Hand-over after the customer visit.

The customer sells complete heart-catheter rooms to hospitals. It makes its own generator, cooler and image computers. From us it wants a C-arm angiography stand with its patient table, plus three 19-inch monitors and an examination lamp hung from the ceiling. Volume is 200 systems a year.

**Views.** The beam turns about one point in the heart: at least 100° to either side of the patient and 40° towards head and feet, with sideways scans at 50°/s. It should stay within 2 mm of that point. The detector needs 300 mm of travel along the beam. With the beam upright, 950 mm must be free between heart and stand for the anaesthetist. The stand must swing 90° clear to either side. The chosen tube weighs 50 kg, the collimator 13 kg and the detector 7.5 kg.

**Table.** It carries a 225 kg patient plus 1,000 N of resuscitation at full reach. Staff work with the top at 850 to 900 mm and want 250 mm of height travel. The top floats by hand, 900 mm lengthwise and 150 mm to either side, and must still move by hand in a power cut. It may absorb no more than 1.5 mm of aluminium would. Accessories clamp to 25 x 10 mm rails.

**Room.** The ceiling is at 2,360 mm, with M10 channels every 550 mm. Cables rise from floor ducts. Monitors must follow staff over 2.5 m. The whole installation may weigh 1,500 kg. Expect ten patients a day for ten years, and daily disinfectant.

**Safety.** IEC 60601-1 and 60601-2-43 apply. Driven parts must slow near people and stop on touch.

**Cost.** Factory cost should be 60,000 dollars, with tooling spread over three years, without tube, collimator, detector and monitors.

**Our means.** We have sheet-metal, machining, welding and paint shops, and regular suppliers of mouldings, forgings, castings, stampings, extrusions, gears, rubber, composites, electronics and printed parts.

# The design

**Where the heart sits, and what that does to the C**

I start from the working height. With the top at 870 mm, a 65 mm mattress and about 130 mm from the patient's back to the heart, the isocentre lies 1,065 mm above the floor. Both axes that tilt the beam must pass through that point, or the picture wanders as the arm turns.

A plain round C is the obvious shape. At the brief's minimum depth of 950 mm, with a section about 100 mm deep, its back has a radius of 1,050 mm. That leaves 15 mm over the floor for belts, stops and sag. I also want more depth than the minimum. At 1,050 mm clear the back is at 1,150 mm, and a full circle would run 85 mm into the floor. So only the upper part is a true arc. Below the hub the arm leaves the circle and runs almost straight to the tube, which makes a G.

Hanging the stand from the ceiling would free the floor. But the arc's back, with its stop screws, reaches 1,065 + 1,160 = 2,225 mm. Only 135 mm would remain for rails, carriage and swivel, in a ceiling that already carries monitors and lamp. The stand goes on the floor, with its swivel 1,400 mm from the heart.

**Three turning axes and a lift**

The column swivels on its foot by ±105°. A saddle turns on a horizontal shaft, the propeller axis, by ±120°. The arc slides through the saddle by ±45°, and the detector moves 365 mm along the beam.

Saddle, arc, tube and detector come to an estimated 310 kg. Even with all of it at 1.4 m, the moment is 310 x 9.81 x 1.4 = 4.3 kN m. The slewing ring is rated at 40 kN m. The column is a box of S355 plate, with a 25 mm front and 15 mm sides welded together and a bolted back. Beside the gear wheel the sides are only 84 mm deep, and even alone they would see 4.3 x 10⁶ x 42 / (1.48 x 10⁶) = 122 MPa, against a yield strength of 355.

- **Swivel.** A 200 W motor with a 180:1 gearbox drives a 19-tooth pinion round the ring's 152 teeth. The brake holds 0.64 x 180 x 8 = 920 N m. A spring-engaged clutch lets staff swing the stand by hand, but only while a release key is held.
- **Propeller.** Tube and collimator, 63 kg about 0.8 m off the axis, pull 500 N m with the beam level. With the arc slid fully up, arc, saddle and detector outweigh them instead, and I estimate about 700 N m. The drive gives 3.18 x 70 x 0.83 x 4.32 x 0.98 = 780 N m. A gearbox straight on the shaft would have to carry all of it. The last spur stage, 95 to 22 teeth, brings the peak at the gearbox to 331 N m, against 340 allowed. That is thin, so the amplifier must hold the limit. At 55°/s the motor turns at about 2,770 rpm, against the 3,000 at which 3.18 N m makes its rated 1,000 W.
- **Slide.** Some 90 kg of arc and lower arm hang about 0.8 m to one side, which asks for 710 N m; with the tube's pull I estimate 800 at worst. The drive gives about 1,070.
- **Lift.** A ball screw of 5 mm lead gives 700 N for roughly 190 N of weight. A brake on the screw itself holds 1 N m against 0.15, so a broken belt cannot drop the detector.

**Carrying an arc that is too short for all its rollers**

The arc is a hollow aluminium extrusion, 220 mm wide, rolled to radius, with a roller channel milled in each flank. Ten 40 mm load rollers and eight 22 mm side rollers sit in the saddle. At each end of the travel the arc leaves the outer rollers. Only the stretch from about 29° to 36° above the hub is always covered, so the middle rollers and the drive pulley sit there. Hard stainless strips line the channels, with sloped ends so that a roller runs on without a step.

A rack on the arc's back would need 1.8 m of curved teeth, greased, above the patient. Two steel-corded belts, 50 mm wide, do the same work. At the drive's peak they pull 2,100 / 1.152 = 1.8 kN together, and each is allowed 7 kN.

**A table that stays out of the arm's way**

At full slide the tube housing reaches about 0.9 m past the heart. The table's floor plate starts at 1,075 mm, so the base stands 1,400 mm away and the top overhangs. At full reach the patient's weight acts about 1.5 m from the column, and resuscitation at the chest about 1.85 m. The moment is 2,250 x 1.5 + 1,000 x 1.85 = 5.2 kN m. Two pairs of height blocks, 150 mm apart, then take about 17 kN each before the top's own weight, against 82 kN static.

The jack gives 6.5 kN. Patient, resuscitation and about 300 kg of moving parts need 6.2 kN. That is thin for steady lifting, though the drive's peak is 13 kN. The parts' mass is an estimate and the guides' friction comes on top, so both have to be settled before the jack is ordered, and a stronger one chosen if the whole load passes 6.5 kN. Cross and long floats run on size 25 rails. Their electromagnetic brakes let go without current; spring-applied ones would trap the patient in a power cut. Nothing else would tell the drives where the top stands, so near each brake a read head follows a magnetic strip, 1,080 mm long under the near beam and 440 mm under the cross carriage. Both are absolute and know their place again after a power cut.

Only skin and foam may lie in the beam, so the top is a bought carbon sandwich with inserts kept beside it.

**Cables that must not twist**

High-voltage leads and oil hoses rise through the slewing ring's bore. Through the propeller shaft they would have to twist 240° in 190 mm. Instead they leave by a swivelling elbow, hang in a 72 mm hose to the saddle, cross it in a duct, and hang again to the lower arm.

**Making 200 a year**

The cost aim settles the skin. The pedestal covers are over a metre high, and 600 sets in three years would not pay for injection tools. They are vacuum formed in ABS. The hollow cable duct, hose elbows, tail cap and drive cover are rotationally moulded. Saddle, lower arm and gusset are sand-cast A356, machined only where other parts seat or run. Table steelwork is welded first and ground afterwards, so the rail seats come out true. Bearings, gear motors, guide rails, jack, brakes and the ceiling column are bought.

The ceiling column hangs from rollers in two crossed pairs of extruded tracks. Even if two of the four upper rollers carried all of about 130 kg, each would take 640 N, against 2 kN. The rails screw through their top walls, because clamping across the empty box would crush it.

**Assembly and service**

Floor plate, ring and column go first, then the swivel drive and propeller bearing. The belts are laid round the pulley while the saddle is open. The arc then runs in and takes the lower arm and gusset, and the belt ends are drawn out and clamped. Tube and lift follow, then covers and hoses. The near rear cover slides off past its fitted elbow.

**Check against the brief**

The changes that this list asks for before release are not in the model yet: it still has the present arc, saddle, rollers and propeller drive, and it lacks the further foils and touch-sensitive edges.

- Side angles: met, ±120°, but the detector must be drawn back to pass the table. Head and foot angles: met, about 44° each way, where the switches trip. Scan speed: met by calculation, 55°/s.
- Beam within 2 mm: missed. With the arm turned 90° I estimate 3.3 mm of sag up to 28° of slide and up to 6.8 mm beyond. Before release arc, saddle and rollers together must become at least 6.8 / 2 = 3.4 times as stiff, more if they gain weight, and the propeller drive, which has little room for that weight, must be made stronger to match. Question to the customer: may its image computers correct the sag instead, from values measured on each stand?
- Detector travel: met, 365 mm. Swing: met, 105° each way.
- Free depth with the beam upright: met, 1,050 mm. At the ends of the slide the lower arm comes in to about 860 mm and the gusset, just above the heart's height, to about 720, so the top must be drawn back first. The floats' read heads serve that: from them, the table's height and the stand's own angles the amplifiers refuse any driven move of stand or table that would bring arm and top together, here or with the table low. When staff push either there by hand, the control desks sound a warning. How early the amplifiers must act has to be set from each drive's measured stopping distance. The table's jack must be ordered with an absolute encoder, like the stand's drives, or its height would be unknown after a power cut.
- Patient load: not shown yet. The top is rated for 325 kg, but patient and resuscitation make 225 + 1,000 / 9.81 = 327 kg before the mattress, so it must be ordered for more. Top frame, deck and mast have to be worked out with the safety factors of IEC 60601-1, proof test to follow. The head end sinks an estimated 23 mm.
- Height travel: met, 280 mm, from 760 to 1,040 mm. Floats: met, 1,000 mm and ±180 mm, free without power. Below 820 mm the top can touch the lower arm in the last 55 mm.
- Absorption: met for the top, 1 mm by its rating; with the mattress to be tested. Accessory rails: met, 25 x 10 mm.
- Ceiling: met, about 2,230 mm at the highest, and the rails take M10 at 550 mm. Monitor travel: met, 3.0 m.
- Mass: first estimated at 1,110 kg; the table's and ceiling's metalwork may bring it to about 1,300, against 1,500 allowed, and stiffening the stand may add more. To be weighed.
- Ten-year life and disinfectant: to be tested. With the arm on its side at the slide's end, few rollers carry it, so the load on each and the pressure on its track have to be worked out before release, and these tracks need watching first.
- Standards: to be tested. Slowing and stopping: missed in part. Tube and detector have foils that sense a person within 100 mm, and covers that yield 10 mm with switches that open after 2. Arc, lower arm and table have neither. Before release arc and lower arm, like the saddle, gusset, lift cover and pedestal, need foils and touch-sensitive edges in the same stop chain, and the table, whose 20 mm/s is already below the foils' crawl of 25 mm/s, the edges alone; their places and each part's stopping distance have to be worked out and tested, and they add cost.
- Cost: not costed. Parts, labour and tooling spread over 600 sets must be added up against the 60,000 dollars before release. Formed covers, the rolled arc and belts instead of a rack serve it.

design.py (build123d, millimetres) builds the pieces and their assembly, and ends with product, the parts list, where each made piece names the folder of its shop programs. Its other words: bodies: what moves as one, the first standing still; joins: how the copies of a body hold; joints: a tree, each at 0 in the pose drawn; after: joints that move first; holds_by: the pair that keeps a setting, or hand, or load; stops: copies that meet at the end of a range; couples: gears, screws, belts and cables; cables: drawn only; order: each copy with the way it comes from, and how far; show: about six seconds of the product at work; stands: false if it is held, hung or bolted down; mounted: what a wall, door or bench holds; slack: loose by nature, but captive; carries: the load of its use; yearly: how many are made in a year; spec: the ratings, loads, sizes and flows of such a product; drives: what moves each axis; tools: tool points with their payload; unit: two parts of one bought reducer or screw. Part 1 of 6:

FILE: design.py
"""Floor-mounted cardiac X-ray stand with a G-shaped arm, and its floating patient table."""
import functools
import math
from collections import defaultdict, namedtuple

from build123d import *


# ---------------------------------------------------------------- axes
ISO_Z = 1065
THROAT = 1050
SWIVEL_X = -1400
TABLE_X = 1400
SWIVEL_RANGE, PROPELLER_RANGE, SLIDE_RANGE = 105, 120, 45
LIFT_RANGE = (-167, 198)  # focus to detector face 805 to 1170
HEIGHT_RANGE = (-110, 170)  # tabletop 760 to 1040
CROSS_RANGE = (-180, 180)
LONG_RANGE = (-360, 640)  # the head end stays clear of the arc when its buffer gives
BASE, ISO, TABLE = Pos(SWIVEL_X, 0, 0), Pos(0, 0, ISO_Z), Pos(TABLE_X, 0, 0)

# ---------------------------------------------------------------- foot and column, from the swivel axis
GROUND = 0.5  # taken off the seats of ring and rails, after any welding
FLOOR_D, FLOOR_T, FLOOR_BORE = 580, 20 - GROUND, 110
GLAND_R, GLAND_H, PANEL_DEPTH = 48, 26, 18  # plugs on the floor panels
ANCHOR_D, ANCHOR_R, ANCHOR_HEAD = 18, 205, 34  # eight countersunk M16 floor anchors
RING_D, RING_RACE, RING_H, RING_STEP = 580, 259, 34, 2  # slewing ring
RING_INNER_BOLTS, RING_OUTER_BOLTS, RING_SINK = 245, 276, 11
MODULE, RING_TEETH, WHEEL_TEETH, BACKLASH = 3, 152, 95, 0.12
PINION_HUB, PINION_W, PINION_SEAT, FLANGE_T, KEY_PLAY, CLUTCH_H = 16, 30, 6, 10, 0.3, 75
Gearbox = namedtuple("Gearbox", "flange pilot bolts shaft key_w key_top teeth hub")  # its output face, its shaft with a DIN 6885 key, and its pinion
SWIVEL_BOX, PROPELLER_BOX = Gearbox(90, 80, 50, 22, 6, 13.5, 19, 44), Gearbox(102, 90, 60, 32, 10, 19, 22, 56)
FOOT_D, FOOT_T, FOOT_BORE = 584, 20 - GROUND, 156
FOOT_Z = FLOOR_T + RING_STEP + RING_H
FOOT_TOP = FOOT_Z + FOOT_T
SWIVEL_PINION_X = -MODULE * (RING_TEETH - SWIVEL_BOX.teeth) / 2
SWIVEL_STOP_R, SWIVEL_SENSOR_R, SWIVEL_SWITCHES = 152, 116, [k * (SWIVEL_RANGE + 4.5) for k in (0, -1, 1)]  # working position and both ends
SCALE_T, SWIVEL_READER_ANGLE = 2, 25
SWIVEL_READER_L = FOOT_TOP - FLOOR_T - SCALE_T - 1
FRONT_X, FRONT_T, HEAD_R, HEAD_BORE, SEAT_DEPTH = 15, 25, 160, 240, 3  # column front
FRONT_HOLDS = [(y, z) for y in (-90, 90) for z in (400, 860)]  # holes that hold the column on the mill
SIDE_Y, SIDE_T = 131, 15  # column sides
COLUMN_Y = SIDE_Y + SIDE_T
BACK_X, BACK_T, BACK_Z, BACK_BOLTS = -140, 12, (400, 1020), (430, 590, 740, 890, 945)  # column back
DOWEL_D, DOWEL_L, DOWEL_Z = 6, 24, 918  # reamed with the propeller's mesh set
BEARING_BORE, BEARING_D, BEARING_W, BEARING_RACE = 160, 295, 35, 114  # crossed roller bearing
BEARING_INNER_BOLTS, BEARING_OUTER_BOLTS, BEARING_SINK = 92, 135, 11
BEARING_X, BEARING_SEAT = FRONT_X - SEAT_DEPTH, BEARING_D + 0.1
SHAFT_FLANGE_D, SHAFT_FLANGE_T, SHAFT_D, SHAFT_BORE = 270, 23, 140, 70
HUB_FACE_X = 72
HUB_D, HUB_OPENING, HUB_SPIGOT, HUB_RECESS, HUB_BOLTS = 290, 300, 200, 8, 119
WHEEL_X, WHEEL_W, WHEEL_BORE, WHEEL_BOLTS = -101, 28, 90, 58
PROPELLER_PINION_Z = ISO_Z - MODULE * (WHEEL_TEETH + PROPELLER_BOX.teeth) / 2
PROPELLER_STOP_R, PROPELLER_FLAG_R, SCALE_R, PROPELLER_MOTOR_L = 100, 122, 92, 185
PROPELLER_SWITCH = PROPELLER_RANGE + 3.5  # the flag's leading edge trips a limit switch between the range's end and the buffer
PROPELLER_STOP = PROPELLER_RANGE + 2  # here a lug on the wheel meets a buffer in the column
STOP_LUG_R, STOP_LUG_T, STOP_LUG_W, STOP_LUG_H, STOP_LUG_BOLTS = 97, 50, 70, 75, (11, 21)
PROPELLER_BUFFER_D, PROPELLER_BUFFER_H, PROPELLER_BUFFER_STUD, PROPELLER_BUFFER_X = 63, 45, 12, -55
BUFFER_SEAT_W, BUFFER_SEAT_T, BUFFER_SEAT_OFFSET = 80, 20, STOP_LUG_W / 2 + PROPELLER_BUFFER_H  # two seats form a roof between the column's sides
BUFFER_SEAT_SLOPE = PROPELLER_STOP - 90
PROPELLER_MOTOR_AT = (-PROPELLER_BOX.flange / 2, -80)

# ---------------------------------------------------------------- pedestal skin, from the swivel axis
PEDESTAL_WALL = 4
PEDESTAL_ROWS = [  # height, back, half width, front, crown of the front
    (0, -350, 195, 348, 50), (100, -364, 195, 322, 48), (220, -359, 195, 285, 46), (340, -335, 188, 240, 42), (470, -309, 176, 184, 32),
    (600, -298, 167, 122, 22), (690, -296, 165, 84, 14), (780, -296, 165, 66, 12), (890, -295, 177, 62, 12), (1000, -295, 195, 62, 12), (ISO_Z, -295, 195, 62, 12)]
BACK_CROWN, BACK_CORNER, FRONT_CORNER = 18, 24, 30
SEAM = [(-105, 1280), (-105, 900), (-82, 695), (-5, 500), (84, 300), (148, 0)]
SEAM_GAP, RIM_GAP = 3, 0.3
BULGE_X, BULGE_LEAN, BULGE_ROWS = -10, 10, [(256, -60), (236, 300), (128, 760)]  # the swelling over the slewing ring
SKIRT_R, SKIRT_Z, SKIRT_WALL, SKIRT_DRAFT = 318, (4, 86), 4, 8
SKIRT_NOSE, SKIRT_CORNER, FOOT_POSTS = 354, (306, 214), [(-30, 208), (268, 30)]
HEEL_X, HEEL_Z = -260, 16
COVER_POSTS = {"Rear": [(-175, ISO_Z, 45), (-120, 730, 15), (-232, 160, 45)], "Front": [(-45, ISO_Z, 45), (-25, 735, 15), (190, 160, 45)]}  # x, z, length
ELBOW_X, ELBOW_Z, ELBOW_BOSS_Y, CABLE_SLOT = -152, 822, 178, 20
ELBOW_D, ELBOW_REACH, ELBOW_DROP, HOSE_D, HOSE_BEND = 102, 66, 142, 72, 220
SPIGOT_D, SPIGOT_BORE, SPIGOT_L, SPIGOT_FLANGE, SPIGOT_T, SPIGOT_BOLTS = 78, 66, 20, 104, 6, 45.5
ELBOW_BORE, ELBOW_NECK, ELBOW_WALL, ELBOW_VENT = SPIGOT_D + 0.5, 88, 5, 62
GROOVE_Z, GROOVE_W, GROOVE_D, ELBOW_PIN_D = 17, 5.6, 71, 5
PORT_RING_D, PORT_RING_T, PORT_RING_POSTS = 122, 8, 54  # takes the hose's pull to the column
PORT_HOLE_D, PORT_THROAT = SPIGOT_FLANGE + 2, ELBOW_NECK + 4  # the cover comes off past the fitted elbow
RECESS_D, RECESS_ANGLE, RECESS_ALONG = 38, 97, 0.72  # the round recess in each swelling

# ---------------------------------------------------------------- arc and saddle: radii and angles about the isocentre, 0 toward the pedestal
LINER_T, LINER_W, LINER_ENDS = 2, 140, (-13.5, 56.5)
ARC_IN, ARC_OUT, ARC_Y, ARC_ENDS = THROAT + LINER_T, 1150, 110, (-21.5, 82.5)
ARC_MITRE, ARC_TOE = 45, 8  # the lower end is cut on the slant, and passes 33 over the floor
TRACK_R, ROLLER_D, ROLLER_PLAY, RACE_T, RACE_W = 1115, 40, 0.05, 3, 20  # rollers and races
BOND, RACE_PLAY = 0.15, 0.1  # glass beads in the epoxy set the bond line; at 0.2 a roller would still have 0.1 of play
CHANNEL_IN, CHANNEL_OUT = (TRACK_R + s * (ROLLER_D / 2 + RACE_PLAY + RACE_T + BOND) for s in (-1, 1))
CHANNEL_Y, SIDE_RACE_T, COLLAR_D = 86, 2, 22
RACE_ENDS, RACE_LIP, RAMP_ANGLE, RAMP_DROP = (-17.2, 82), 1.5, 1.3, 1.6  # the races lie in milled beds, and their ends slope down into them
BED_Y = CHANNEL_Y + SIDE_RACE_T + RACE_W
CHAMBER_Y, WEB_Y = 58, 72
END_PLATE_T, END_PLATE_NOSE, END_PLATE_SINK, END_PLATE_L = 20, 12, 12, {"Arc shoe": 112, "Arc end plate": ARC_OUT - ARC_IN}
ARC_PORTS, ARC_PORT_D = (-18.5, 69), 50  # cable ways through the inner wall
SADDLE_IN, SADDLE_OUT, SADDLE_ENDS, SADDLE_WALL = 1082, 1248, (-15.5, 59), 12
SADDLE_CREST, CROWN_R = 1268, 420
SADDLE_TIP = -563  # flats that it stands on while its hub is machined
CHEEK_IN, CHEEK_OUT, SADDLE_MOUTH = 112, 128, 1164
ROLLER_BAND, CHEEK_RELIEF = 1131, (1154, 3)  # the cheeks are milled inside out to this radius, and beyond it cast clear of the arc
SADDLE_WEB, WEB_SPANS = 10, [(SADDLE_ENDS[0], 4.5), (12, 26), (38, SADDLE_ENDS[1])]  # an inner wall closes the saddle to a box, but for its cable way and drive
CORE_HOLE_D, CORE_HOLES = 70, (-11, 47, 55)
CAST_DRAFT = 1.5
SIDE_COVER_SHEET, SIDE_COVER_WALL = 3, {"apron": 2.6, "cover": 2.9}  # the face thins as it is formed
SIDE_COVER_H, SIDE_COVER_ROOM = 20 + SIDE_COVER_WALL["cover"], 24
SADDLE_PARTS, SIDE_COVER_POSTS = {"apron": -1, "cover": 1}, {"apron": [(1170, -12.5), (1170, 1)], "cover": [(1125, 19), (1170, 46), (1170, 56)]}
LOAD_ROLLERS, SIDE_ROLLERS = (-11, 12, 29.5, 35.5, 56), (-8, 15, 32.5, 53)  # the middle ones and those at one end are always on the arc
SIDE_ROLLER_D, STUD_D, STUD_PLAIN, STUD_L = 22, 10, 11, 23  # cam follower KR22
GUIDE_L, GUIDE_W, GUIDE_H, GUIDE_BOLTS = 56, 20, 15, 19
DRIVE_ANGLE, PULLEY_R = 32, 1213
BARREL_AT, BARREL_R, BARREL_Y, DRUM_X, DRUM_R, DRIVE_COVER_TOP = (17, -16), 76, -84, -180, 72, 307  # from the pulley's axis
PULLEY_TEETH, PULLEY_D, PULLEY_W, PULLEY_BORE = 50, 78.35, 116, 25  # AT5
BELT_W, BELT_Y, BELT_T, BELT_BACK, BELT_CORD, BELT_PITCH, TOOTH_TIP = 50, 31, 2.7, 1.5, 0.61, 5, 2.5
TOOTH_H = BELT_T - BELT_BACK
IDLER_D, IDLER_W, IDLER_BORE, IDLER_SEAT, IDLER_SPREAD = 70, 118, 25, 31.98, 3.8  # an AT5 belt needs 60 on its back
IDLER_R = ARC_OUT + BELT_T + BELT_BACK + IDLER_D / 2
JOURNAL_Y, JOURNAL_SEAT, JOURNAL_D, AXLE_D = CHEEK_OUT - 14, 41.98, 20.01, 15.01  # bearing seats N7 and k5
MAGNET_H, MAGNET_STUD, MAGNET_GAP, PULLEY_SHAFT_END = 5.5, 8, 1, CHEEK_OUT - 1  # the slide encoder reads a magnet on the shaft's end
SHIM_T = 1.5  # 0.5 to 2.5, chosen at assembly, after the side races are bonded
AXLE_END = CHEEK_IN - SHIM_T
CLAMP_BACK, CLAMP_L, CLAMP_T, CLAMP_TEETH, CLAMP_BOLTS = 40, 44, 7, 8, (-62, 0, 62)  # from the nose of an end plate
CLAMP_LIP, CLAMP_TRACK, PULLEY_TRACK = 1, BELT_W + 0.8, BELT_W + 1.8  # the clamps line a belt of 50 +-0.5 up with the pulley's flared flanges
LUG_Y, SLIDE_LUGS = 74, {1: -16, -1: 52}  # stop lugs on the arc's back, by side
DUCT_Y, DUCT_BACK, DUCT_CROWN, DUCT_FRONT, DUCT_Z, ROTO_WALL = 178, -1312, 310, -1118, (138, 280, 338), 4
SADDLE_ELBOW, CABLE_WAY, PLUG_WAY = (-1177, 205), 60, 18
TAIL_END = -27

# ---------------------------------------------------------------- lower arm and tube, from the isocentre
CAST_WALL, PAD_Y = 8, 55
KINK_ANGLE, ARM_HEEL_ANGLE, ARM_END_X = -13.6, -31, -315
ARM_FACE = [(-1016, -247), (-733, -523), (-385, -738)]  # three points of the lined face
ARM_BACK = [(ARM_END_X - 5, -943), (-638, -735)]
ARM_BOLT_ANGLE, ARM_BOLTS, GUSSET_BOLTS = -18.6, {27: 100, -26: 40}, (63, 73.5)  # the arm's screws are parallel: offset and length
ARM_ELBOW, ARM_BOSS_Y, ARM_CUFF_LEAN = (-838, -494), 140, 10
FOCUS = -765
TUBE_Z, TUBE_D, TUBE_PORT = FOCUS - 85, 236, FOCUS + 40
CRADLE_T, CRADLE_Y, CRADLE_Z, CRADLE_END, CRADLE_BEND = 8, 127, (-915, -760), 110, 18
CRADLE_WAY_D, CRADLE_WAY_Z = 80, -835
COLLIMATOR_H, WINDOW_D, BEAM_PORT = 195, 160, 136
TUBE_COVER_X, TUBE_SEAM, TUBE_SHOULDER, TUBE_KEEL, COVER_WALL, FORM_DRAFT = (-309, 296), -789, -730, -993, 3, 1.5
TOWER_X, TOWER_Y, TOWER_STEP, TOWER_KNEE, TOWER_TOP = 192, 148.5, 8, -600, -470
COVER_SEAMS, TOWER_SEAM_Y, SEAM_CUTTER, SEAM_DEPTH = (-170, -112, 112, 170), 90, 4, 0.8
GUARD_D, GUARD_H, GUARD_BARREL, GUARD_PLUG_D, GUARD_X, MOUNT_RISE = 16, 5, 14, 8, 20, 18  # switches that feel a cover move on its rubber mounts
GUARD_TRAVEL, MOUNT_D, MOUNT_H = 10, 20, 18  # each guarded cover yields so far any way, and its switches open after 2
TUBE_COVERS, FOIL_Z = {"Tube tray": -1, "Tube hood": 1}, {"Tube tray": -875, "Tube hood": -665}
FOIL_L, FOIL_W, FOIL_T, FOIL_TAG, FOIL_TAG_H = 160, 80, 0.5, 16, 6  # proximity foils inside them

# ---------------------------------------------------------------- profile rails, ISO 12090-1
Rail = namedtuple("Rail", "w h waist screw sink pitch screw_l top gap block_w block_l steel_l along across thread deep")
RAIL_15 = Rail(15, 15, 11, 4, 5.3, 60, 20, 28, 4.3, 34, 61.4, 39.4, 26, 26, 4, 5)
RAIL_25 = Rail(23, 22, 17, 6, 9, 60, 25, 36, 5.5, 48, 104.6, 78.6, 50, 35, 6, 8)
RAIL_30 = Rail(28, 28, 21, 8, 12, 40, 30, 42, 6, 60, 109.8, 71, 40, 40, 8, 12)

# ---------------------------------------------------------------- detector lift, from the isocentre
GUSSET_FACE_X = -232
GUIDE_WEB, GUIDE_DEPTH, GUIDE_Y, GUIDE_Z = 12, 50, 109, (517, 1015)  # rail channel
GUIDE_BOLT_Y, GUIDE_BOLT_Z, GUIDE_WAY = 76, (550, 860, 975), (27, 1000)
LIFT_RAIL_Y, LIFT_BLOCKS = 55, (724, 786)
CARRIAGE_X, CARRIAGE_Y, CARRIAGE_DEPTH, CARRIAGE_WALL, CARRIAGE_Z = -192, 95, 42, 8, (325, 813)
LIFT_HEAD_Z, LIFT_HEAD_T, LIFT_SCREW_AT, LIFT_MOTOR_AT = 932, 20, Vector(-121, -24), Vector(-96, 36)  # the screw stays inside sleeve and surround
LIFT_BELT_SPAN = LIFT_MOTOR_AT - LIFT_SCREW_AT
LIFT_BELT_TURN = math.degrees(math.atan2(LIFT_BELT_SPAN.Y, LIFT_BELT_SPAN.X))
LIFT_NUT_Z, NUT_BRACKET_T, NUT_BRACKET_BOLTS, BALL_LEAD, BALL_THREAD = 669, 30, (38, 8), 5, 440
LIFT_PULLEY_D, LIFT_BELT_Z, BELT_TAKE_UP, MOTOR_BOLTS = 30.7, LIFT_HEAD_Z + 34, 4, 35  # HTD 5M, 20 teeth
SCREW_BRAKE_Z, SCREW_BRAKE_D, SCREW_BRAKE_POSTS = LIFT_HEAD_Z + 45, 48, 31
LIFT_COVER_FRONT, LIFT_COVER_STEP, LIFT_COVER_CHEEK, LIFT_COVER_Z, LIFT_COVER_CHIN = -44, -112, -160, (528, 1023), 585
SLEEVE_X, SLEEVE_DEPTH, SLEEVE_TOP, SLEEVE_T, SLEEVE_BEND = -55, 121, 790, 3, 6
DETECTOR_FACE, SURROUND_TOP, SURROUND_Y, SURROUND_DRAFT, LID_TOP, LID_SPIGOT = 207, 349, 149, 3, 378, 328
LID_STEP, LID_FLOOR, LID_HALF, LID_POCKET, DETECTOR_PLUG = SURROUND_TOP + GUARD_TRAVEL, 10, (134, 127.5), 108, (-85, 66)
GUARD_ROOM_X, LID_TONGUE = -SURROUND_Y - GUARD_TRAVEL - 1, 351  # carriage and lid keep back from the surround
MOUNT_Z, GUARD_WAY, FOIL_BOX, CORD_AT, CORD_R = SURROUND_TOP - 10, (12, -40), 114, Vector(-97, 42), 28
BEARING_PILOT, MOTOR_PILOT, BALL_NUT_D, CARRIAGE_WAY_D, SCREW_WAY_D = 36, 50, 28, 19, 20
HANDLE_X, HANDLE_Z, HANDLE_D = -198, (722, 612), 24

# ---------------------------------------------------------------- table, from the middle of its floor plate
TABLE_FLOOR_D, TABLE_FLOOR_T, TABLE_ANCHOR_R, PLINTH_D, PLINTH_TOP, PLINTH_WALL, PLINTH_GAP = 650, 20, 275, 620, 44, 4, 1
MAST_X, MAST_W, MAST_DEPTH, MAST_FLANGE, MAST_TOP = 40, 320, 100 - GROUND, 15, 578
MAST_WALL = MAST_FLANGE - GROUND
RAM_X, RAM_FOOT, HEIGHT_RAIL_Y, HEIGHT_BLOCKS = MAST_X - RAIL_30.top, 145, 116, (195, 345)
STOP_BAR, STOP_L, STOP_BOLTS, FLOAT_BUFFER_L = 30, 80, 14, 40  # stop blocks of the table's height and long float
HEIGHT_STRIKER, HEIGHT_STOP_Y, HEIGHT_SWITCH_Y, RAM_WAY_D = 270, 45, -50, 23
LONG_BLOCK_X, LONG_RAIL_Y, LONG_RAIL_X, BRAKE_X, BRAKE_Y = 185, 235, -130, 66, 186
TABLE_DUCT_X, DECK_WAY, CARRIAGE_WAY = 133, (122, -54), (-88, -BRAKE_Y)  # cable ways
BRAKE_L, BRAKE_W = 120, 44
CROSS_READER, LONG_READER, FLOAT_READER_L, FLOAT_READER_W = (125, 20), (110, -216), 36, 10  # the floats' read heads, clear of the brakes' tracks
FLOAT_SCALES = {"Cross scale": CROSS_RANGE[1] - CROSS_RANGE[0] + 80, "Long scale": LONG_RANGE[1] - LONG_RANGE[0] + 80}  # magnetic strips over them, and their lengths
JACK_X, SHELF_Z, SHELF_T, JACK_LEAD = -136, 296, 20, 6
TOP_X, TOP_Y, TOP_Z, TOP_KEEL, TOP_EDGE, TOP_BEVEL = (-2050, 900), 250, (815, 870), 203, 8, 45
INSERT_X, INSERT_Y = (-870, -800, -300, 300, 850), 179  # nothing but skin and foam lies in the beam
BEAM_X, BEAM_Y, BEAM_W, BEAM_H, BEAM_T, FRAME_END_T = (-900, 900), 264, 100, 65, 12, 10
BEAM_Z = TOP_Z[0] - BEAM_T + GROUND
BEAM_TOP, BEAM_BAR_T, BEAM_BAR_H = BEAM_Z - GROUND + BEAM_H, 15, 90
FRAME_Y = BEAM_Y + BEAM_BAR_T
CROSS_T, CROSS_X, CROSS_Y, CROSS_RAIL_X, CROSS_BLOCK_Y, CROSS_STOP_X = 20 - 2 * GROUND, 240, 290, 185, 53, -125
CROSS_Z = BEAM_Z - RAIL_25.top - CROSS_T
DECK_T, DECK_X, DECK_Y, COVER_GAP = 20 - GROUND, (-322, 342), 233, 3
DECK_Z = CROSS_Z - RAIL_25.top - DECK_T
MATTRESS_X, MATTRESS_Y, MATTRESS_T, MATTRESS_EDGE = (-1985, -60), 242, 65, 24
MATTRESS_HEAD, MATTRESS_DRAFT, EYELET_AT = (230, 45), 3, (100, 18)  # it narrows so much toward the head
SIDE_RAIL_X, SIDE_RAIL_Y, SIDE_RAIL_Z, SIDE_RAIL_H, SIDE_RAIL_T = (-800, 880), 289, 845, 25, 10  # 25 x 10 accessory rail, IEC 60601-2-46
RAIL_POSTS, JAW_H, CLAMP_REACH = (-770, -320, 40, 400, 850), 44, 40
JAW_PLAY = 0.4  # a clamp slides along the rail until its set screws are tightened
BASE_COVER_X, BASE_COVER_Y, BASE_COVER_TOP, SHEET_T, SHEET_BEND = 212, 197, 578, 2, 20
SLEEVE_COVER_X, SLEEVE_COVER_Y, SLEEVE_COVER_FOOT = 203, 187, 395
HEAD_COVER_Z, SHIELD_FOOT, JUNCTION_AT = (602, DECK_Z + DECK_T), 278, (-90, 190)
CONTROL_X, STOP_BUTTON_X, CONSOLE_X, SCREEN_X = (-630, -425, -215), -75, 600, 600
POST_D, POST_WALL, POST_Y, POST_FOOT, POST_RISE, POST_REACH, POST_BEND = 20, 2, 22, -22, 170, 150, 45
BOARD_SIZE, BOARD_HOLES, BOARD_T, BOARD_POST = (140, 120), (65, 55), 1.6, 10
BOARD_PLUGS = [(-36, -52), (10, -52), *[(x, -17) for x in range(-10, 51, 20)], *[(x, 47) for x in range(-50, 51, 20)], (-54, -17), (-32, -17), (36, 22), (56, 22), (44, -52)]

# ---------------------------------------------------------------- monitors, hung from the ceiling
CEILING_Z, CEILING_RAIL_X, CEILING_RAIL_Y, BRIDGE_L, BRIDGE_GAUGE = 2360, (350, 3770), (-300, 1500), 2700, 360
CEILING_BOLTS, OUTLET_AT, OUTLET_H, OUTLET_GLANDS = range(-1650, 1651, 550), (-520, -110), 30, 25  # the outlet, from the middle of the far rail
TRACK_H, TRACK_W, TRACK_LIP, TRACK_WEB, TRACK_PLAY, TRACK_ROLLER_Z, TRACK_STOP = 80, 50, 20, 9, 0.8, -50, 30
TRACK_WALL, CEILING_WAY_D = 5, 22  # a track hangs by its top wall; the screws go in through holes in its bottom wall
TRAY_W, TRAY_T, TRAY_Z, TRAY_LIP, TRAY_BOLT_Z, TRAY_PITCH = 210, 3, (-78, -30), 12, -37, 400  # an energy chain lies on its side in a tray beside a track
TRAY_HOLE_D, TRAY_SCREW_L, TRAY_WASHER_D, TRAY_WASHER_T = 6, 10, 12, 1  # wide holes under captive washers take up the pitch error of tray and track
CHAIN_D, CHAIN_R, CHAIN_Y, CHAIN_SPARE, CHAIN_LIFT = 30, 75, -78, 70, 3
CHAIN_TOW_Y, TRAY_FLOOR = CHAIN_Y - 2 * CHAIN_R, TRAY_Z[0] + TRAY_T
CLEAT_L, CLEAT_W, CLEAT_BOLTS, CEILING_LINES = 40, 44, 17, {"mains": (-7.5, 10), "video": (2.5, 8), "earth": (10, 5)}  # each line's place in a clamp, and its diameter
TOW_W, TOW_T, TOW_BEND, TOW_POST_Y, TOW_BOLTS, TOW_ENDS = 40, 5, 10, -270, (-294, -314), (CHAIN_TOW_Y + CLEAT_W / 2 + 4, -324)
TROLLEY_L, TROLLEY_T, TROLLEY_Z, TROLLEY_Y, TROLLEY_ROLLERS, TROLLEY_GUIDES = 450, 16, (-90, -31), 23.2, 150, 190
HANGER_T, HANGER_X, HANGER_Y, LAMP_Y = 10, 170, (-340, 230), -270
OUTRIGGER_X, OUTRIGGER_Y, HANGER_CLEATS = BRIDGE_GAUGE / 2 - TOW_ENDS[1], 35, (240, 420)  # carries the tow arm
MONITOR_AT, MONITOR_TURN, MONITOR_Z = (1900, 1330), -36, 1360
MONITOR_LIFT, PENDANT_HALF, PENDANT_TOP, PENDANT_GUIDE = 210, 86, 96, 104  # the column's upper end, between the bridge's beams
LAMP_JOINTS = [(0, 0, -120), (330, -810, -260), (-150, -605, -545)]
MONITOR_W, MONITOR_H, MONITOR_D, VESA = 422, 348, 95, 100  # 19 inch, VESA 100
BAR_L, BAR_H, BAR_D, BAR_WALL, NECK_Z = 1446, 120, 40, 3, 1550
UPRIGHT_W, UPRIGHT_D, UPRIGHT_WALL, UPRIGHT_HOLE = 200, 50, 6, (-70, 1150, 20)
GRAB_X, GRAB_Z, GRAB_D, GRAB_WALL, GRAB_BEND = 712, (1090, 1535), 25, 4, 50
VIDEO_AT, VIDEO_HALF, VIDEO_SOCKET_L = (GRAB_X - 110, BAR_D, MONITOR_Z - 20), 75, 8
VIDEO_SOCKET_X, VIDEO_IN, VIDEO_OUT = VIDEO_AT[0] - VIDEO_HALF - VIDEO_SOCKET_L, (100, MONITOR_Z + 80), [(60, MONITOR_Z - 66 - 16 * k) for k in range(3)]

# ---------------------------------------------------------------- standard parts
# Cap screws are class 12.9 and the others 10.9; all but the earth screws go in with threadlocker
PITCH = {3: 0.5, 4: 0.7, 5: 0.8, 6: 1, 8: 1.25, 10: 1.5, 12: 1.75}
CLEARANCE = {3: 3.4, 4: 4.5, 5: 5.5, 6: 6.6, 8: 9, 10: 11, 12: 13.5}
CAP_HEAD = {3: 5.5, 4: 7, 5: 8.5, 6: 10, 8: 13, 10: 16, 12: 18}
BUTTON_HEAD = {3: 5.7, 4: 7.6, 5: 9.5, 6: 10.5, 8: 14, 10: 17.5}
SOCKET = {3: 2.5, 4: 3, 5: 4, 6: 5, 8: 6, 10: 8, 12: 10}
SMALL_SOCKET = {3: 2, 4: 2.5, 5: 3, 6: 4, 8: 5, 10: 6, 12: 8}
STANDARDS = {"Cap screw": "ISO4762", "Button screw": "ISO7380", "Countersunk screw": "ISO10642", "Set screw": "ISO4026"}
CAP, BUTTON, SUNK, SET = STANDARDS
SOCKET_AT = 0.62  # of a servo motor's length
BUFFER_D, BUFFER_H, PIN_H, SWIVEL_PIN_H, STOP_D, STOP_H, OVERRUN = 25, 35, 45, 33, 20, 20, 2
LUG_T, LUG_L, LUG_D, BUSH_D, BUSH_FLANGE, GROMMET_WAY = 1, 18, 6, 8, 14, 26

# ================================================================ features
X, Y, Z = Vector(1, 0, 0), Vector(0, 1, 0), Vector(0, 0, 1)
ADD, CUT, KEEP = Mode.ADD, Mode.SUBTRACT, Mode.INTERSECT
PLAN, SIDE, END = Plane.XY, Plane.XZ, Plane.YZ
SIDES = {-1: "near", 1: "far"}
Via = namedtuple("Via", "x y")
Bore = namedtuple("Bore", "at d depth tap pitch tap_depth head_d head_h sink", defaults=(0,) * 6)


def sin(angle):
    return math.sin(math.radians(angle))


def cos(angle):
    return math.cos(math.radians(angle))


def tan(angle):
    return math.tan(math.radians(angle))


def polar(r, angle):
    """x and z from the isocentre."""
    return -r * cos(angle), r * sin(angle)


def saddle_back(y):
    """Radius of the saddle's crowned back."""
    return SADDLE_CREST - CROWN_R * cos(CAST_DRAFT) + math.sqrt(CROWN_R ** 2 - (y + CROWN_R * sin(CAST_DRAFT)) ** 2)


def station(angle):
    """The isocentre's frame turned to a place on the arc: -x points outward, z up along the arc."""
    return ISO * Rot(0, angle, 0)


def spot(point, z=Z, x=None):
    return Plane(origin=point, x_dir=x, z_dir=z).location


def circle_of(r, count, first=0, z=0):
    return [(r * cos(first + 360 * k / count), r * sin(first + 360 * k / count), z) for k in range(count)]


def grid_of(x, y, z=0):
    return [(i * x, j * y, z) for i in (-1, 1) for j in (-1, 1)]


def outline(*points):
    """A sketch through corners (x, y) or (x, y, radius); a Via between two corners makes that side an arc."""
    edges, count = [], len(points)
    for k, p in enumerate(points):
        if not isinstance(p, Via):
            q, r = points[(k + 1) % count], points[(k + 2) % count]
            edges.append(Edge.make_three_point_arc(p[:2], tuple(q), r[:2]) if isinstance(q, Via) else Edge.make_line(p[:2], q[:2]))
    face = Face(Wire(edges))
    for p in points:
        if len(p) == 3:
            face = face.fillet_2d(p[2], [min(face.vertices(), key=lambda v: math.hypot(v.X - p[0], v.Y - p[1]))])
    return face if face.normal_at().Z > 0 else -face


def oblong(x0, x1, y0, y1, r=0):
    return outline(*[(x, y, r) if r else (x, y) for x, y in ((x0, y0), (x1, y0), (x1, y1), (x0, y1))])


def both_sides(*points):
    """A half outline above y = 0, from left to right, and its mirror image."""
    return outline(*points, *[Via(p.x, -p.y) if isinstance(p, Via) else (p[0], -p[1], *p[2:]) for p in points[::-1] if p[1]])


def sector(r0, r1, a0, a1, corner=0):
    tip, mid = (corner,) if corner else (), (a0 + a1) / 2
    return outline((*polar(r0, a0), *tip), Via(*polar(r0, mid)), (*polar(r0, a1), *tip), (*polar(r1, a1), *tip), Via(*polar(r1, mid)), (*polar(r1, a0), *tip))


def block(x0, x1, y0, y1, z0, z1, mode=ADD):
    with Locations(((x0 + x1) / 2, (y0 + y1) / 2, (z0 + z1) / 2)):
        Box(abs(x1 - x0), abs(y1 - y0), abs(z1 - z0), mode=mode)


def rod(d, start, end, at=(0, 0, 0), axis=Z, mode=ADD):
    with Locations(spot(Vector(at) + axis * ((start + end) / 2), axis)):
        Cylinder(d / 2, abs(end - start), mode=mode)


def prism(sketch, plane, start, end, mode=ADD, taper=0):
    """Extrudes a sketch of the plan, side or end view along z, y or x, with draft if taper gives one."""
    way = Y if plane is SIDE else plane.z_dir
    solid = Solid.extrude(Pos(way * start) * (plane * sketch), way * (end - start))
    if taper:
        walls = [face for face in solid.faces() if abs(face.normal_at().dot(way)) < 0.5]
        solid = solid.draft(walls, Plane(way * start, z_dir=way * (end - start)), taper)
    add(solid, mode=mode)


def turned(*points, mode=ADD):
    """Revolves a half section (radius, z) about z."""
    revolve(SIDE * outline(*points), Axis.Z, mode=mode)


def curved(section, a0, a1, mode=ADD):
    """Sweeps a section (radius, y) round the isocentre."""
    revolve(Rot(0, 180 + a0, 0) * section, Axis.Y, a1 - a0, mode=mode)


def hexagon(across, z0, z1, mode=ADD):
    prism(outline(*[p[:2] for p in circle_of(across / 2 / cos(30), 6)]), PLAN, z0, z1, mode)


def lead_in(d, point, axis=Z, size=0.5):
    """Chamfers the mouth of a bore."""
    with Locations(spot(point, axis)):
        Cone(d / 2, d / 2 + size, size, align=(Align.CENTER, Align.CENTER, Align.MAX), mode=CUT)


def channel(x0, x1, depth, wall, bend):
    """Plan of a sheet bent to a U: its back lies on y = 0 and its legs reach to y = depth."""
    return outline((x0, depth), (x0, 0, bend + wall), (x1, 0, bend + wall), (x1, depth), (x1 - wall, depth), (x1 - wall, wall, bend), (x0 + wall, wall, bend), (x0 + wall, depth))


def gear_outline(teeth, tip=1.0, root=1.25, backlash=BACKLASH):
    """Involute teeth of 20 degrees, the first one centred on +x."""
    pitch = MODULE * teeth / 2
    base, top, foot = pitch * cos(20), pitch + tip * MODULE, pitch - root * MODULE
    roll = lambda r: math.tan(math.acos(base / r)) - math.acos(base / r)
    half = lambda r: math.degrees((math.pi * MODULE / 2 - backlash) / (2 * pitch) + roll(pitch) - roll(max(r, base)))
    low = max(base, foot)
    steps = 4 if teeth < 40 else 2
    flank = [(foot, False)] * (foot < base) + [(low + (top - low) * k / steps, k % 2 == 1) for k in range(steps + 1)]
    points = []
    for k in range(teeth):
        for side, run in ((-1, flank), (1, flank[::-1])):
            for r, on_arc in run:
                angle = 360 * k / teeth + side * half(r)
                points.append(Via(r * cos(angle), r * sin(angle)) if on_arc else (r * cos(angle), r * sin(angle)))
    return outline(*points)


def faired(rows, z):
    """The row at height z, on curves that pass through the given rows and never overshoot them."""
    rates = [[(v - u) / (b[0] - a[0]) for u, v in zip(a, b)] for a, b in zip(rows, rows[1:])]
    slopes = [rates[0], *([2 * p * q / (p + q) if p * q > 0 else 0 for p, q in zip(a, b)] for a, b in zip(rates, rates[1:])), rates[-1]]
    k = max([0] + [i for i, row in enumerate(rows[:-1]) if row[0] <= z])
    h = rows[k + 1][0] - rows[k][0]
    t = (z - rows[k][0]) / h
    return [(1 + 2 * t) * (1 - t) ** 2 * a + t * (1 - t) ** 2 * h * p + t * t * (3 - 2 * t) * b + t * t * (t - 1) * h * q for a, b, p, q in zip(rows[k], rows[k + 1], slopes[k], slopes[k + 1])]


# ================================================================ places, and the screwed joints that give the pieces their holes
PLACES, BODIES, HOLES, FIXINGS, SCREWS = defaultdict(list), defaultdict(list), defaultdict(dict), defaultdict(list), {}
ELBOWS, GROMMETS = {}, []
UNDRILLED, SHELLS = {}, {}  # pieces as they are before drilling, and as they leave a rotational mould


def place(piece, body, *places):
    names = [f"{piece}-{len(PLACES[piece]) + k + 1}" for k in range(len(places))]
    PLACES[piece] += places
    BODIES[body] += names
    return names


def seats(frames, points, out=Z):
    return [frame * spot(p, out) for frame in (frames if isinstance(frames, list) else [frames]) for p in points]


def note_hole(piece, mouth, *sizes, **more):
    """Enters a hole in the list of the piece, in the coordinates of its nearest copy; returns that copy's body."""
    k = min(range(len(PLACES[piece])), key=lambda i: (PLACES[piece][i].position - mouth.position).length)
    hole = Bore(PLACES[piece][k].inverse() * mouth, *sizes, **more)
    middle = (hole.at * Pos(0, 0, -hole.depth / 2)).position
    HOLES[piece].setdefault((hole.d, *(round(v + 0.013, 1) for v in middle)), hole)
    return next(body for body, names in BODIES.items() if f"{piece}-{k + 1}" in names)


def tap(piece, mouth, d, engaged, thru=0, pitch=None):
    pitch = pitch or PITCH[d]
    deep = thru or math.ceil(engaged + 1.5 * pitch)
    return note_hole(piece, mouth, round(d - pitch, 2), thru or math.ceil(deep + 2 * pitch), tap=d, pitch=pitch, tap_depth=deep)


def screwed(joint, kind, d, length, where, grip, through, into, thru=0, sunk=0, nut=False, lock=False):
    """Screws on their seats: clearance holes over the grip, then a thread in `into` (right through, if thru gives its thickness), or a nut."""
    piece = f"{kind} M{d}x{length}" + ", thread lock" * lock
    SCREWS[piece] = kind, d, length
    for seat in where:
        head = dict(head_d=sunk and CAP_HEAD[d] + (1 if d < 8 else 2), head_h=sunk, sink=2.24 * d * (kind == SUNK))
        for name in through:
            body = note_hole(name, seat, CLEARANCE[d], grip, **head if name == through[0] else {})
        under = seat * Pos(0, 0, -grip)
        if nut:
            FIXINGS[joint + " nuts"].append((*place(f"Nut M{d}", body, under * Rot(180, 0, 0)), under * Rot(180, 0, 0), length - grip))
        else:
            body = tap(into, under, d, length - grip, thru)
        FIXINGS[joint].append((*place(piece, body, seat), seat, length + sunk))


def studded(joint, piece, d, length, where, into, thru=0, pitch=None):
    """Bought parts that screw in by a thread of their own."""
    for seat in where:
        FIXINGS[joint].append((*place(piece, tap(into, seat, d, length, thru, pitch), seat), seat, length))


def on_posts(joint, post, height, where, into, thru, cover, wall, d=5):
    """A cover or board on stand-offs or rubber mounts."""
    studded(joint + " posts", post, d, 8 if d == 5 else 6, where, into, thru)
    screwed(joint, BUTTON, d, 6 if d == 3 else 10 if wall > 3 else 8, [seat * Pos(0, 0, height + wall) for seat in where], wall, [cover], post, thru=7)


def screw_holes(part, piece):
    """Drills, counterbores, countersinks and taps the piece for all its screwed joints."""
    UNDRILLED[piece] = part.part
    for hole in HOLES[piece].values():
        r, over = hole.d / 2, 0 if hole.tap and hole.tap_depth < hole.depth else 0.3
        if hole.tap:
            wall = [(hole.tap / 2, 0.3), (hole.tap / 2, -hole.tap_depth - over)] + [(r, -hole.tap_depth), (r, -hole.depth)] * (not over)
        elif hole.head_h:
            wall = [(hole.head_d / 2, hole.head_h + 0.3), (hole.head_d / 2, 0), (r, 0), (r, -hole.depth - over)]
        elif hole.sink:
            wall = [(hole.sink / 2 + 0.3, 0.3), (r, r - hole.sink / 2), (r, -hole.depth - over)]
        else:
            wall = [(r, 0.3), (r, -hole.depth - over)]
        point = wall[-1][1] - (0 if over else r / tan(59))
        add(hole.at * Solid.revolve(SIDE * outline((0, wall[0][1]), *wall, (0, point)), 360, Axis.Z), mode=CUT, clean=False)


def guideway(name, size, length, rails, rail_body, bed, bed_t, blocks, block_body, slide, slide_t, screw_l, sunk=0):
    """Profile rails screwed to a bed, and their blocks screwed to a slide."""
    place(f"{name} rail", rail_body, *rails)
    runners = [rail * Pos(along, 0, 0) for rail in rails for along in blocks]
    place(f"{name} block", block_body, *runners)
    count, grip = int((length - 14) // size.pitch) + 1, size.h - size.sink
    screwed(f"{name} rails", CAP, size.screw, size.screw_l, seats(rails, [((k - (count - 1) / 2) * size.pitch, 0, grip) for k in range(count)]), grip, [f"{name} rail"], bed, bed_t, size.sink)
    screwed(f"{name} blocks", CAP, size.thread, screw_l, seats(runners, grid_of(size.along / 2, size.across / 2, size.top + slide_t - sunk)), slide_t - sunk, [slide], f"{name} block", size.deep, sunk)


def stop_block(joint, seat, into, thru):
    FIXINGS[joint].append((*place("Stop block", body_of(into), seat), seat, 10))
    screwed(joint + " screws", SUNK, 10, 40, seats(seat, [(s * STOP_BOLTS, 0, STOP_BAR) for s in SIDES]), STOP_BAR, ["Stop block"], into, thru)


def cleat(joint, at, side, plate, t, body):
    """A clamp for the ceiling's three lines, screwed through a plate over it or under it."""
    FIXINGS[joint].append((*place("Cable clamp", body, at), at * spot((0, 0, 0), Z * -side), 45))
    screwed(joint + " screws", BUTTON, 4, 8 if t < 5 else 16, seats(at, [(0, s * CLEAT_BOLTS, side * (CHAIN_D / 2 + t)) for s in SIDES], Z * side), t, [plate], "Cable clamp", CHAIN_D)
    return at


def bushed(joint, where, moulding, into, thru, way_in):
    """Screws inside a hollow moulding, each on a steel bush that takes its preload."""
    for seat in where:
        face = seat * Pos(0, 0, ROTO_WALL)
        body = note_hole(moulding, face, BUSH_D + 0.5, ROTO_WALL, head_d=BUSH_FLANGE + 1, head_h=way_in)
        FIXINGS[joint + " bushes"].append((*place("Flanged bush", body, seat), seat, way_in))
    screwed(joint, CAP, 6, 16, [seat * Pos(0, 0, ROTO_WALL + 1) for seat in where], ROTO_WALL + 1, [], into, thru)


def earthed(piece, seat, thru, behind=None, behind_t=0):
    """A ring terminal under a screw of its own, tapped into the piece or what lies behind a sheet; returns the last two points of its wire."""
    if behind:
        screwed(piece + " earth", BUTTON, 5, 10, [seat * Pos(0, 0, LUG_T)], LUG_T + thru, [piece], behind, behind_t)
    else:
        screwed(piece + " earth", BUTTON, 5, 10, [seat * Pos(0, 0, LUG_T)], LUG_T, [], piece, thru)
    FIXINGS[piece + " lug"].append((*place("Earth lug", body_of(piece), seat), seat, 5))
    return [(seat * Pos(LUG_L + more, 0, LUG_D / 2)).position for more in (24, 0)]


def body_of(piece):
    return next(body for body, names in BODIES.items() if f"{piece}-1" in names)


def grommet(size, piece, *where):
    for name, seat in zip(place(f"{size} grommet", body_of(piece), *where), where):
        FIXINGS[piece + " grommets"].append((name, seat, 8))
        GROMMETS.append((name, f"{piece}-1"))


def plugged(joint, plug, seat, piece, d, wall):
    """A soft plug that is pushed into a hole of its own."""
    name, = place(plug, note_hole(piece, seat, d, wall), seat)
    FIXINGS[joint].append((name, seat, 15))
    GROMMETS.append((name, f"{piece}-1"))


def guarded(cover, where, into, wall):
    """One flank of a cover that yields to a touch: a switch at the first seat, rubber mounts at the others."""
    square = spot(where[0].position, Y * where[0].position.Y)
    switch, *mounts = [seat * Pos(0, 0, -MOUNT_H - COVER_WALL) for seat in (square, *where[1:])]
    studded(cover + " posts", "Guard switch", 12, GUARD_BARREL, [switch], into, wall, 1)
    on_posts(cover, "Cover mount", MOUNT_H, mounts, into, wall if wall < 16 else 0, cover, COVER_WALL)
    plugged(cover, "Guard plug", square, cover, GUARD_PLUG_D, COVER_WALL)


def hose_elbow(name, body, frame, wall, through, into=None, thru=0):
    """A spigot, and the elbow that swivels on it, kept on by two pins that run in its groove."""
    ELBOWS[f"{name} elbow"] = body, frame
    place("Elbow spigot", body, frame)
    screwed(f"{name} port", SUNK, 4, 16, seats(frame, circle_of(SPIGOT_BOLTS, 3, 0, SPIGOT_T)), SPIGOT_T + wall, ["Elbow spigot", *through], into, thru, nut=not into)
    elbow = frame * Pos(0, 0, SPIGOT_T + RIM_GAP)
    place("Hose elbow", f"{name} elbow", elbow)
    place("Hose gland", f"{name} elbow", elbow * spot((ELBOW_DROP, 0, ELBOW_REACH), X))
    for seat in (frame * spot((0, s * ELBOW_NECK / 2, GROOVE_Z), Y * s) for s in SIDES):
        FIXINGS["elbow pins"].append((*place("Elbow pin", note_hole("Hose elbow", seat, ELBOW_PIN_D, ELBOW_WALL), seat), seat, 8))


# ---------------------------------------------------------------- swivel
place("Floor plate", "floor", BASE)
place("Floor inlet", "floor", BASE * Pos(0, 0, FLOOR_T))
place("Slewing ring inner", "floor", BASE * Pos(0, 0, FLOOR_T))
place("Slewing ring outer", "pedestal", BASE * Pos(0, 0, FLOOR_T))
place("Foot plate", "pedestal", BASE * Pos(0, 0, FOOT_Z))
place("Column front", "pedestal", BASE * spot((FRONT_X - FRONT_T, 0, 0), X, Y))
place("Column side", "pedestal", *[BASE * spot((0, y, 0), -Y, X) for y in (-SIDE_Y, COLUMN_Y)])
place("Column back", "pedestal", BASE * spot((BACK_X - BACK_T, 0, 0), X, Y))
SWIVEL_CLUTCH = BASE * spot((SWIVEL_PINION_X, 0, FOOT_TOP), -Z, -X)
SWIVEL_DRIVE = SWIVEL_CLUTCH * Pos(0, 0, -CLUTCH_H)
PROPELLER_DRIVE = BASE * spot((BACK_X - BACK_T, 0, PROPELLER_PINION_Z), X, Z)

for unit, frame, body_name in (("Swivel clutch", SWIVEL_CLUTCH, "swivel pinion"), ("Swivel drive", SWIVEL_DRIVE, "swivel pinion"), ("Propeller drive", PROPELLER_DRIVE, "propeller pinion")):
    place(unit, "pedestal", frame)
    place(f"{unit} shaft", body_name, frame)
for piece_name, box, frame, body_name in (("Pinion", SWIVEL_BOX, SWIVEL_CLUTCH, "swivel pinion"), ("Propeller pinion", PROPELLER_BOX, PROPELLER_DRIVE, "propeller pinion")):
    place(piece_name, body_name, frame * Pos(0, 0, PINION_SEAT))
    screwed(body_name, SET, 6, 8, seats(frame, [(box.key_top + 8, 0, PINION_SEAT + PINION_HUB / 2)], X), box.key_top + 8 - box.hub / 2, [], piece_name, box.hub / 2 - box.key_top - KEY_PLAY)
screwed("floor inlet", CAP, 5, 16, seats(BASE, circle_of(66, 4, 45, FLOOR_T + 4)), 4, ["Floor inlet"], "Floor plate", FLOOR_T)
screwed("levelling", SET, 12, 16, seats(BASE, circle_of(ANCHOR_R, 4, 45, 16)), 16 - FLOOR_T, [], "Floor plate", FLOOR_T)  # they carry the plate until it is grouted
screwed("ring inner", CAP, 10, 40, seats(BASE, circle_of(RING_INNER_BOLTS, 12, 15, FLOOR_T + RING_H - RING_SINK)), RING_H - RING_SINK, ["Slewing ring inner"], "Floor plate", FLOOR_T, RING_SINK)
screwed("ring outer", BUTTON, 10, 40, seats(BASE, circle_of(RING_OUTER_BOLTS, 12, 15, FOOT_TOP)), FOOT_T, ["Foot plate"], "Slewing ring outer", RING_H)
screwed("swivel drive", CAP, 6, 100, seats(SWIVEL_DRIVE, circle_of(SWIVEL_BOX.bolts, 4, 45, -FLANGE_T), -Z), FLANGE_T + CLUTCH_H, ["Swivel drive", "Swivel clutch"], "Foot plate", FOOT_T)
studded("swivel stops", "Swivel pin", 12, 15, seats([BASE * Rot(0, 0, s * (SWIVEL_RANGE + 9)) for s in SIDES], [(SWIVEL_STOP_R, 0, FLOOR_T)]), "Floor plate", FLOOR_T)
screwed("swivel lug", CAP, 10, 16, seats(BASE, [(SWIVEL_STOP_R, 0, FOOT_Z)], -Z), 0, [], "Foot plate", FOOT_T)
screwed("swivel stops", CAP, 10, 16, seats(BASE, [(SWIVEL_SENSOR_R, 0, FLOOR_T)]), 0, [], "Floor plate", FLOOR_T)
SWIVEL_SENSORS = seats([BASE * Rot(0, 0, angle) for angle in SWIVEL_SWITCHES], [(SWIVEL_SENSOR_R, 0, FOOT_TOP)])
studded("swivel switch", "Proximity switch", 12, 44, SWIVEL_SENSORS, "Foot plate", FOOT_T, 1)
place("Angle scale", "floor", BASE * Pos(0, 0, FLOOR_T + SCALE_T))
studded("swivel switch", "Swivel reader", 12, SWIVEL_READER_L, seats(BASE, circle_of(SCALE_R, 1, SWIVEL_READER_ANGLE, FOOT_TOP)), "Foot plate", FOOT_T, 1)

# ---------------------------------------------------------------- propeller
HUB = BASE * spot((0, 0, ISO_Z), X, Z)  # z along the propeller axis, x up
place("Propeller bearing outer", "pedestal", HUB * Pos(0, 0, BEARING_X))
place("Propeller bearing inner", "saddle", HUB * Pos(0, 0, BEARING_X))
place("Propeller shaft", "saddle", HUB)
place("Propeller wheel", "saddle", HUB * Pos(0, 0, WHEEL_X - WHEEL_W))
place("Angle scale", "saddle", HUB * Pos(0, 0, WHEEL_X - WHEEL_W))
place("Saddle", "saddle", ISO)
place("Stop lug", "saddle", HUB * Pos(STOP_LUG_R, 0, WHEEL_X))
place("Buffer seat", "pedestal", *[HUB * Rot(0, 0, -s * PROPELLER_STOP) * spot((PROPELLER_STOP_R, -s * BUFFER_SEAT_OFFSET, PROPELLER_BUFFER_X), Y * s, X) for s in SIDES])
screwed("bearing outer", CAP, 10, 45, seats(HUB, circle_of(BEARING_OUTER_BOLTS, 12, 0, BEARING_X + BEARING_W - BEARING_SINK)), BEARING_W - BEARING_SINK, ["Propeller bearing outer"], "Column front", FRONT_T - SEAT_DEPTH, BEARING_SINK)
screwed("bearing inner", CAP, 10, 40, seats(HUB, circle_of(BEARING_INNER_BOLTS, 12, 15, BEARING_X + BEARING_SINK), -Z), BEARING_W - BEARING_SINK, ["Propeller bearing inner"], "Propeller shaft", 0, BEARING_SINK)
screwed("saddle hub", CAP, 12, 35, seats(HUB, circle_of(HUB_BOLTS, 8, 22.5, HUB_FACE_X - 10), -Z), 10, ["Propeller shaft"], "Saddle", 0, SHAFT_FLANGE_T - 10)
screwed("wheel", CAP, 10, 45, seats(HUB, circle_of(WHEEL_BOLTS, 8, 22.5, WHEEL_X - WHEEL_W), -Z), WHEEL_W, ["Propeller wheel"], "Propeller shaft")
screwed("propeller lug", CAP, 10, 90, seats(PLACES["Stop lug"], grid_of(*STOP_LUG_BOLTS, STOP_LUG_H)), STOP_LUG_H, ["Stop lug"], "Propeller wheel")
screwed("propeller flag", CAP, 8, 12, seats(HUB, [(PROPELLER_FLAG_R + 4, 0, WHEEL_X - WHEEL_W)], -Z), 0, [], "Propeller wheel")
studded("propeller stops", "Propeller buffer", 10, PROPELLER_BUFFER_STUD, PLACES["Buffer seat"], "Buffer seat", BUFFER_SEAT_T)
screwed("propeller drive", CAP, 8, 25, seats(PROPELLER_DRIVE, circle_of(PROPELLER_BOX.bolts, 4, 45, BACK_T)), BACK_T, ["Column back"], "Propeller drive", FLANGE_T)
screwed("column back", CAP, 8, 25, seats(BASE, [(BACK_X - BACK_T, s * (SIDE_Y + SIDE_T / 2), z) for s in SIDES for z in BACK_BOLTS], -X), BACK_T, ["Column back"], "Column side")
place("Dowel pin", "pedestal", *seats(BASE, [(BACK_X - BACK_T, s * (SIDE_Y + SIDE_T / 2), DOWEL_Z) for s in SIDES], X))
studded("propeller sensors", "Limit switch", 12, 13, seats([HUB * Rot(0, 0, s * PROPELLER_SWITCH) for s in SIDES], [(PROPELLER_FLAG_R + 4, 0, BACK_X - BACK_T)], -Z), "Column back", BACK_T, 1)
studded("propeller sensors", "Angle reader", 12, 20, seats(HUB, [(-SCALE_R, 0, BACK_X - BACK_T)], -Z), "Column back", BACK_T, 1)
STAND_BOARD = BASE * spot((BACK_X - BACK_T, 0, 500), -X, -Y)
place("Interface board", "pedestal", STAND_BOARD * Pos(0, 0, BOARD_POST))
on_posts("stand board", "Board post", BOARD_POST, seats(STAND_BOARD, grid_of(*BOARD_HOLES)), "Column back", BACK_T, "Interface board", BOARD_T, 3)

# ---------------------------------------------------------------- pedestal covers
for s, side_name in SIDES.items():
    place(f"Foot cover {side_name}", "pedestal", BASE)
    place("Foot spacer", "pedestal", *[BASE * Pos(x, s * y, FOOT_TOP) for x, y in FOOT_POSTS])
    screwed(f"Foot cover {side_name}", BUTTON, 5, 20, seats(BASE, [(x, s * y, SKIRT_Z[1]) for x, y in FOOT_POSTS]), SKIRT_Z[1] - FOOT_TOP, [f"Foot cover {side_name}"], "Foot plate", FOOT_T)
    for end_name, posts in COVER_POSTS.items():
        cover_name = f"{end_name} cover {side_name}"
        place(cover_name, "pedestal", BASE)
        for x, z, height in posts:
            on_posts(cover_name, f"Standoff {height}", height, seats(BASE, [(x, s * COLUMN_Y, z)], Y * s), "Column side", SIDE_T, cover_name, PEDESTAL_WALL)
PEDESTAL_PORT = BASE * spot((ELBOW_X, PEDESTAL_WALL - ELBOW_BOSS_Y, ELBOW_Z), -Y, -Z)
PORT_RING = PEDESTAL_PORT * Pos(0, 0, -PORT_RING_T)
PORT_POSTS = seats(PORT_RING, [(PORT_RING_POSTS * cos(a), PORT_RING_POSTS * sin(a), -20) for a in (25, 135, 160)])
place("Port ring", "pedestal", PORT_RING)
studded("port ring posts", "Standoff 20", 5, 8, PORT_POSTS, "Column side", SIDE_T)
screwed("port ring", SUNK, 5, 14, [seat * Pos(0, 0, 20 + PORT_RING_T) for seat in PORT_POSTS], PORT_RING_T, ["Port ring"], "Standoff 20", 7)
hose_elbow("pedestal", "pedestal", PEDESTAL_PORT, 0, [], "Port ring", PORT_RING_T)
BULGE_LINE = Edge.make_three_point_arc(*[(r, 0, z) for r, z in BULGE_ROWS])
RECESSES = {s: Pos(BULGE_X, 0, 0) * Rot(0, -BULGE_LEAN, 0) * Rot(0, 0, s * RECESS_ANGLE) * spot(BULGE_LINE @ RECESS_ALONG, Y.cross(BULGE_LINE % RECESS_ALONG)) for s in SIDES}
for s, side_name in SIDES.items():
    plugged("recesses", "Recess cup", BASE * RECESSES[s], f"Rear cover {side_name}", RECESS_D, PEDESTAL_WALL + 2)

# ---------------------------------------------------------------- saddle: rollers, slide drive, covers
ROLLER_SEATS = [station(a) * spot((-TRACK_R, s * CHEEK_IN, 0), Y * -s) for s in SIDES for a in LOAD_ROLLERS]
place("Load roller", "saddle", *ROLLER_SEATS)
place("Roller nut", "saddle", *[seat * Pos(0, 0, CHEEK_IN - CHEEK_OUT) * Rot(180, 0, 0) for seat in ROLLER_SEATS])
SIDE_ROLLER_Y = CHANNEL_Y + SIDE_RACE_T + ROLLER_PLAY + SIDE_ROLLER_D / 2
GUIDE_REACH = CHEEK_IN - SHIM_T - SIDE_ROLLER_Y
GUIDE_SEATS = [station(a) * spot((5 - TRACK_R, s * SIDE_ROLLER_Y, 0), X, Y * s) for s in SIDES for a in SIDE_ROLLERS]
place("Side roller block", "saddle", *GUIDE_SEATS)
place("Guide shim", "saddle", *[seat * spot((GUIDE_REACH, 0, -GUIDE_H / 2), X, Y) for seat in GUIDE_SEATS])
place("Side roller", "saddle", *GUIDE_SEATS)
place("Side roller nut", "saddle", *seats(GUIDE_SEATS, [(0, 0, -GUIDE_H)], -Z))
screwed("side roller blocks", CAP, 6, 30, seats(GUIDE_SEATS, [(CHEEK_OUT - SIDE_ROLLER_Y, s * GUIDE_BOLTS, -GUIDE_H / 2) for s in SIDES], X), CHEEK_OUT - CHEEK_IN + SHIM_T, ["Saddle"], "Side roller block", GUIDE_W)
PULLEY = station(DRIVE_ANGLE) * spot((-PULLEY_R, 0, 0), Y, Z)  # z toward the far side, x up along the arc, y inward
IDLERS = [station(DRIVE_ANGLE + s * IDLER_SPREAD) * spot((-IDLER_R, 0, 0), Y, Z) for s in SIDES]
SLIDE_DRIVE = PULLEY * Pos(0, 0, CHEEK_OUT)
SLIDE_GEAR_H, BARREL = 130, (ISO.inverse() * PULLEY * Pos(BARREL_AT)).position
SLIDE_LEAD = (ISO.inverse() * PULLEY * Pos(-36 - SOCKET_AT * 170, 0, 0)).position  # under the motor's socket
for piece_name in ("Pulley shaft", "Slide pulley", "Pulley key", "Drive key"):
    place(piece_name, "slide pulley", PULLEY)
PULLEY_BEARINGS = [PULLEY * Pos(0, 0, -JOURNAL_Y - 12), PULLEY * Pos(0, 0, JOURNAL_Y)]
place("Pulley bearing outer", "saddle", *PULLEY_BEARINGS)
place("Pulley bearing inner", "slide pulley", *PULLEY_BEARINGS)
place("Slide drive", "saddle", SLIDE_DRIVE)
place("Slide drive shaft", "slide pulley", SLIDE_DRIVE)
place("Slide encoder", "saddle", PULLEY * Rot(180, 0, 0) * Pos(0, 0, CHEEK_OUT))
place("Idler", "saddle", *IDLERS)
place("Idler axle", "saddle", *IDLERS)
place("Idler shim", "saddle", *[at * Pos(0, 0, z) for at in IDLERS for z in (-CHEEK_IN, AXLE_END)])
place("Idler bearing", "saddle", *[at * Pos(0, 0, z) for at in IDLERS for z in (-IDLER_W / 2, IDLER_W / 2 - 9)])
place("Slide belt loop", "saddle", *[station(DRIVE_ANGLE) * Pos(0, s * BELT_Y, 0) for s in SIDES])
place("Drive cover", "saddle", PULLEY)
place("Tail cap", "saddle", ISO)
place("Cable duct", "saddle", ISO)
screwed("slide pulley", SET, 6, 12, seats(PULLEY, [(0, PULLEY_BORE / 2 + 12, -PULLEY_W / 2 - 8)], Y), -0.5, [], "Slide pulley", 13)
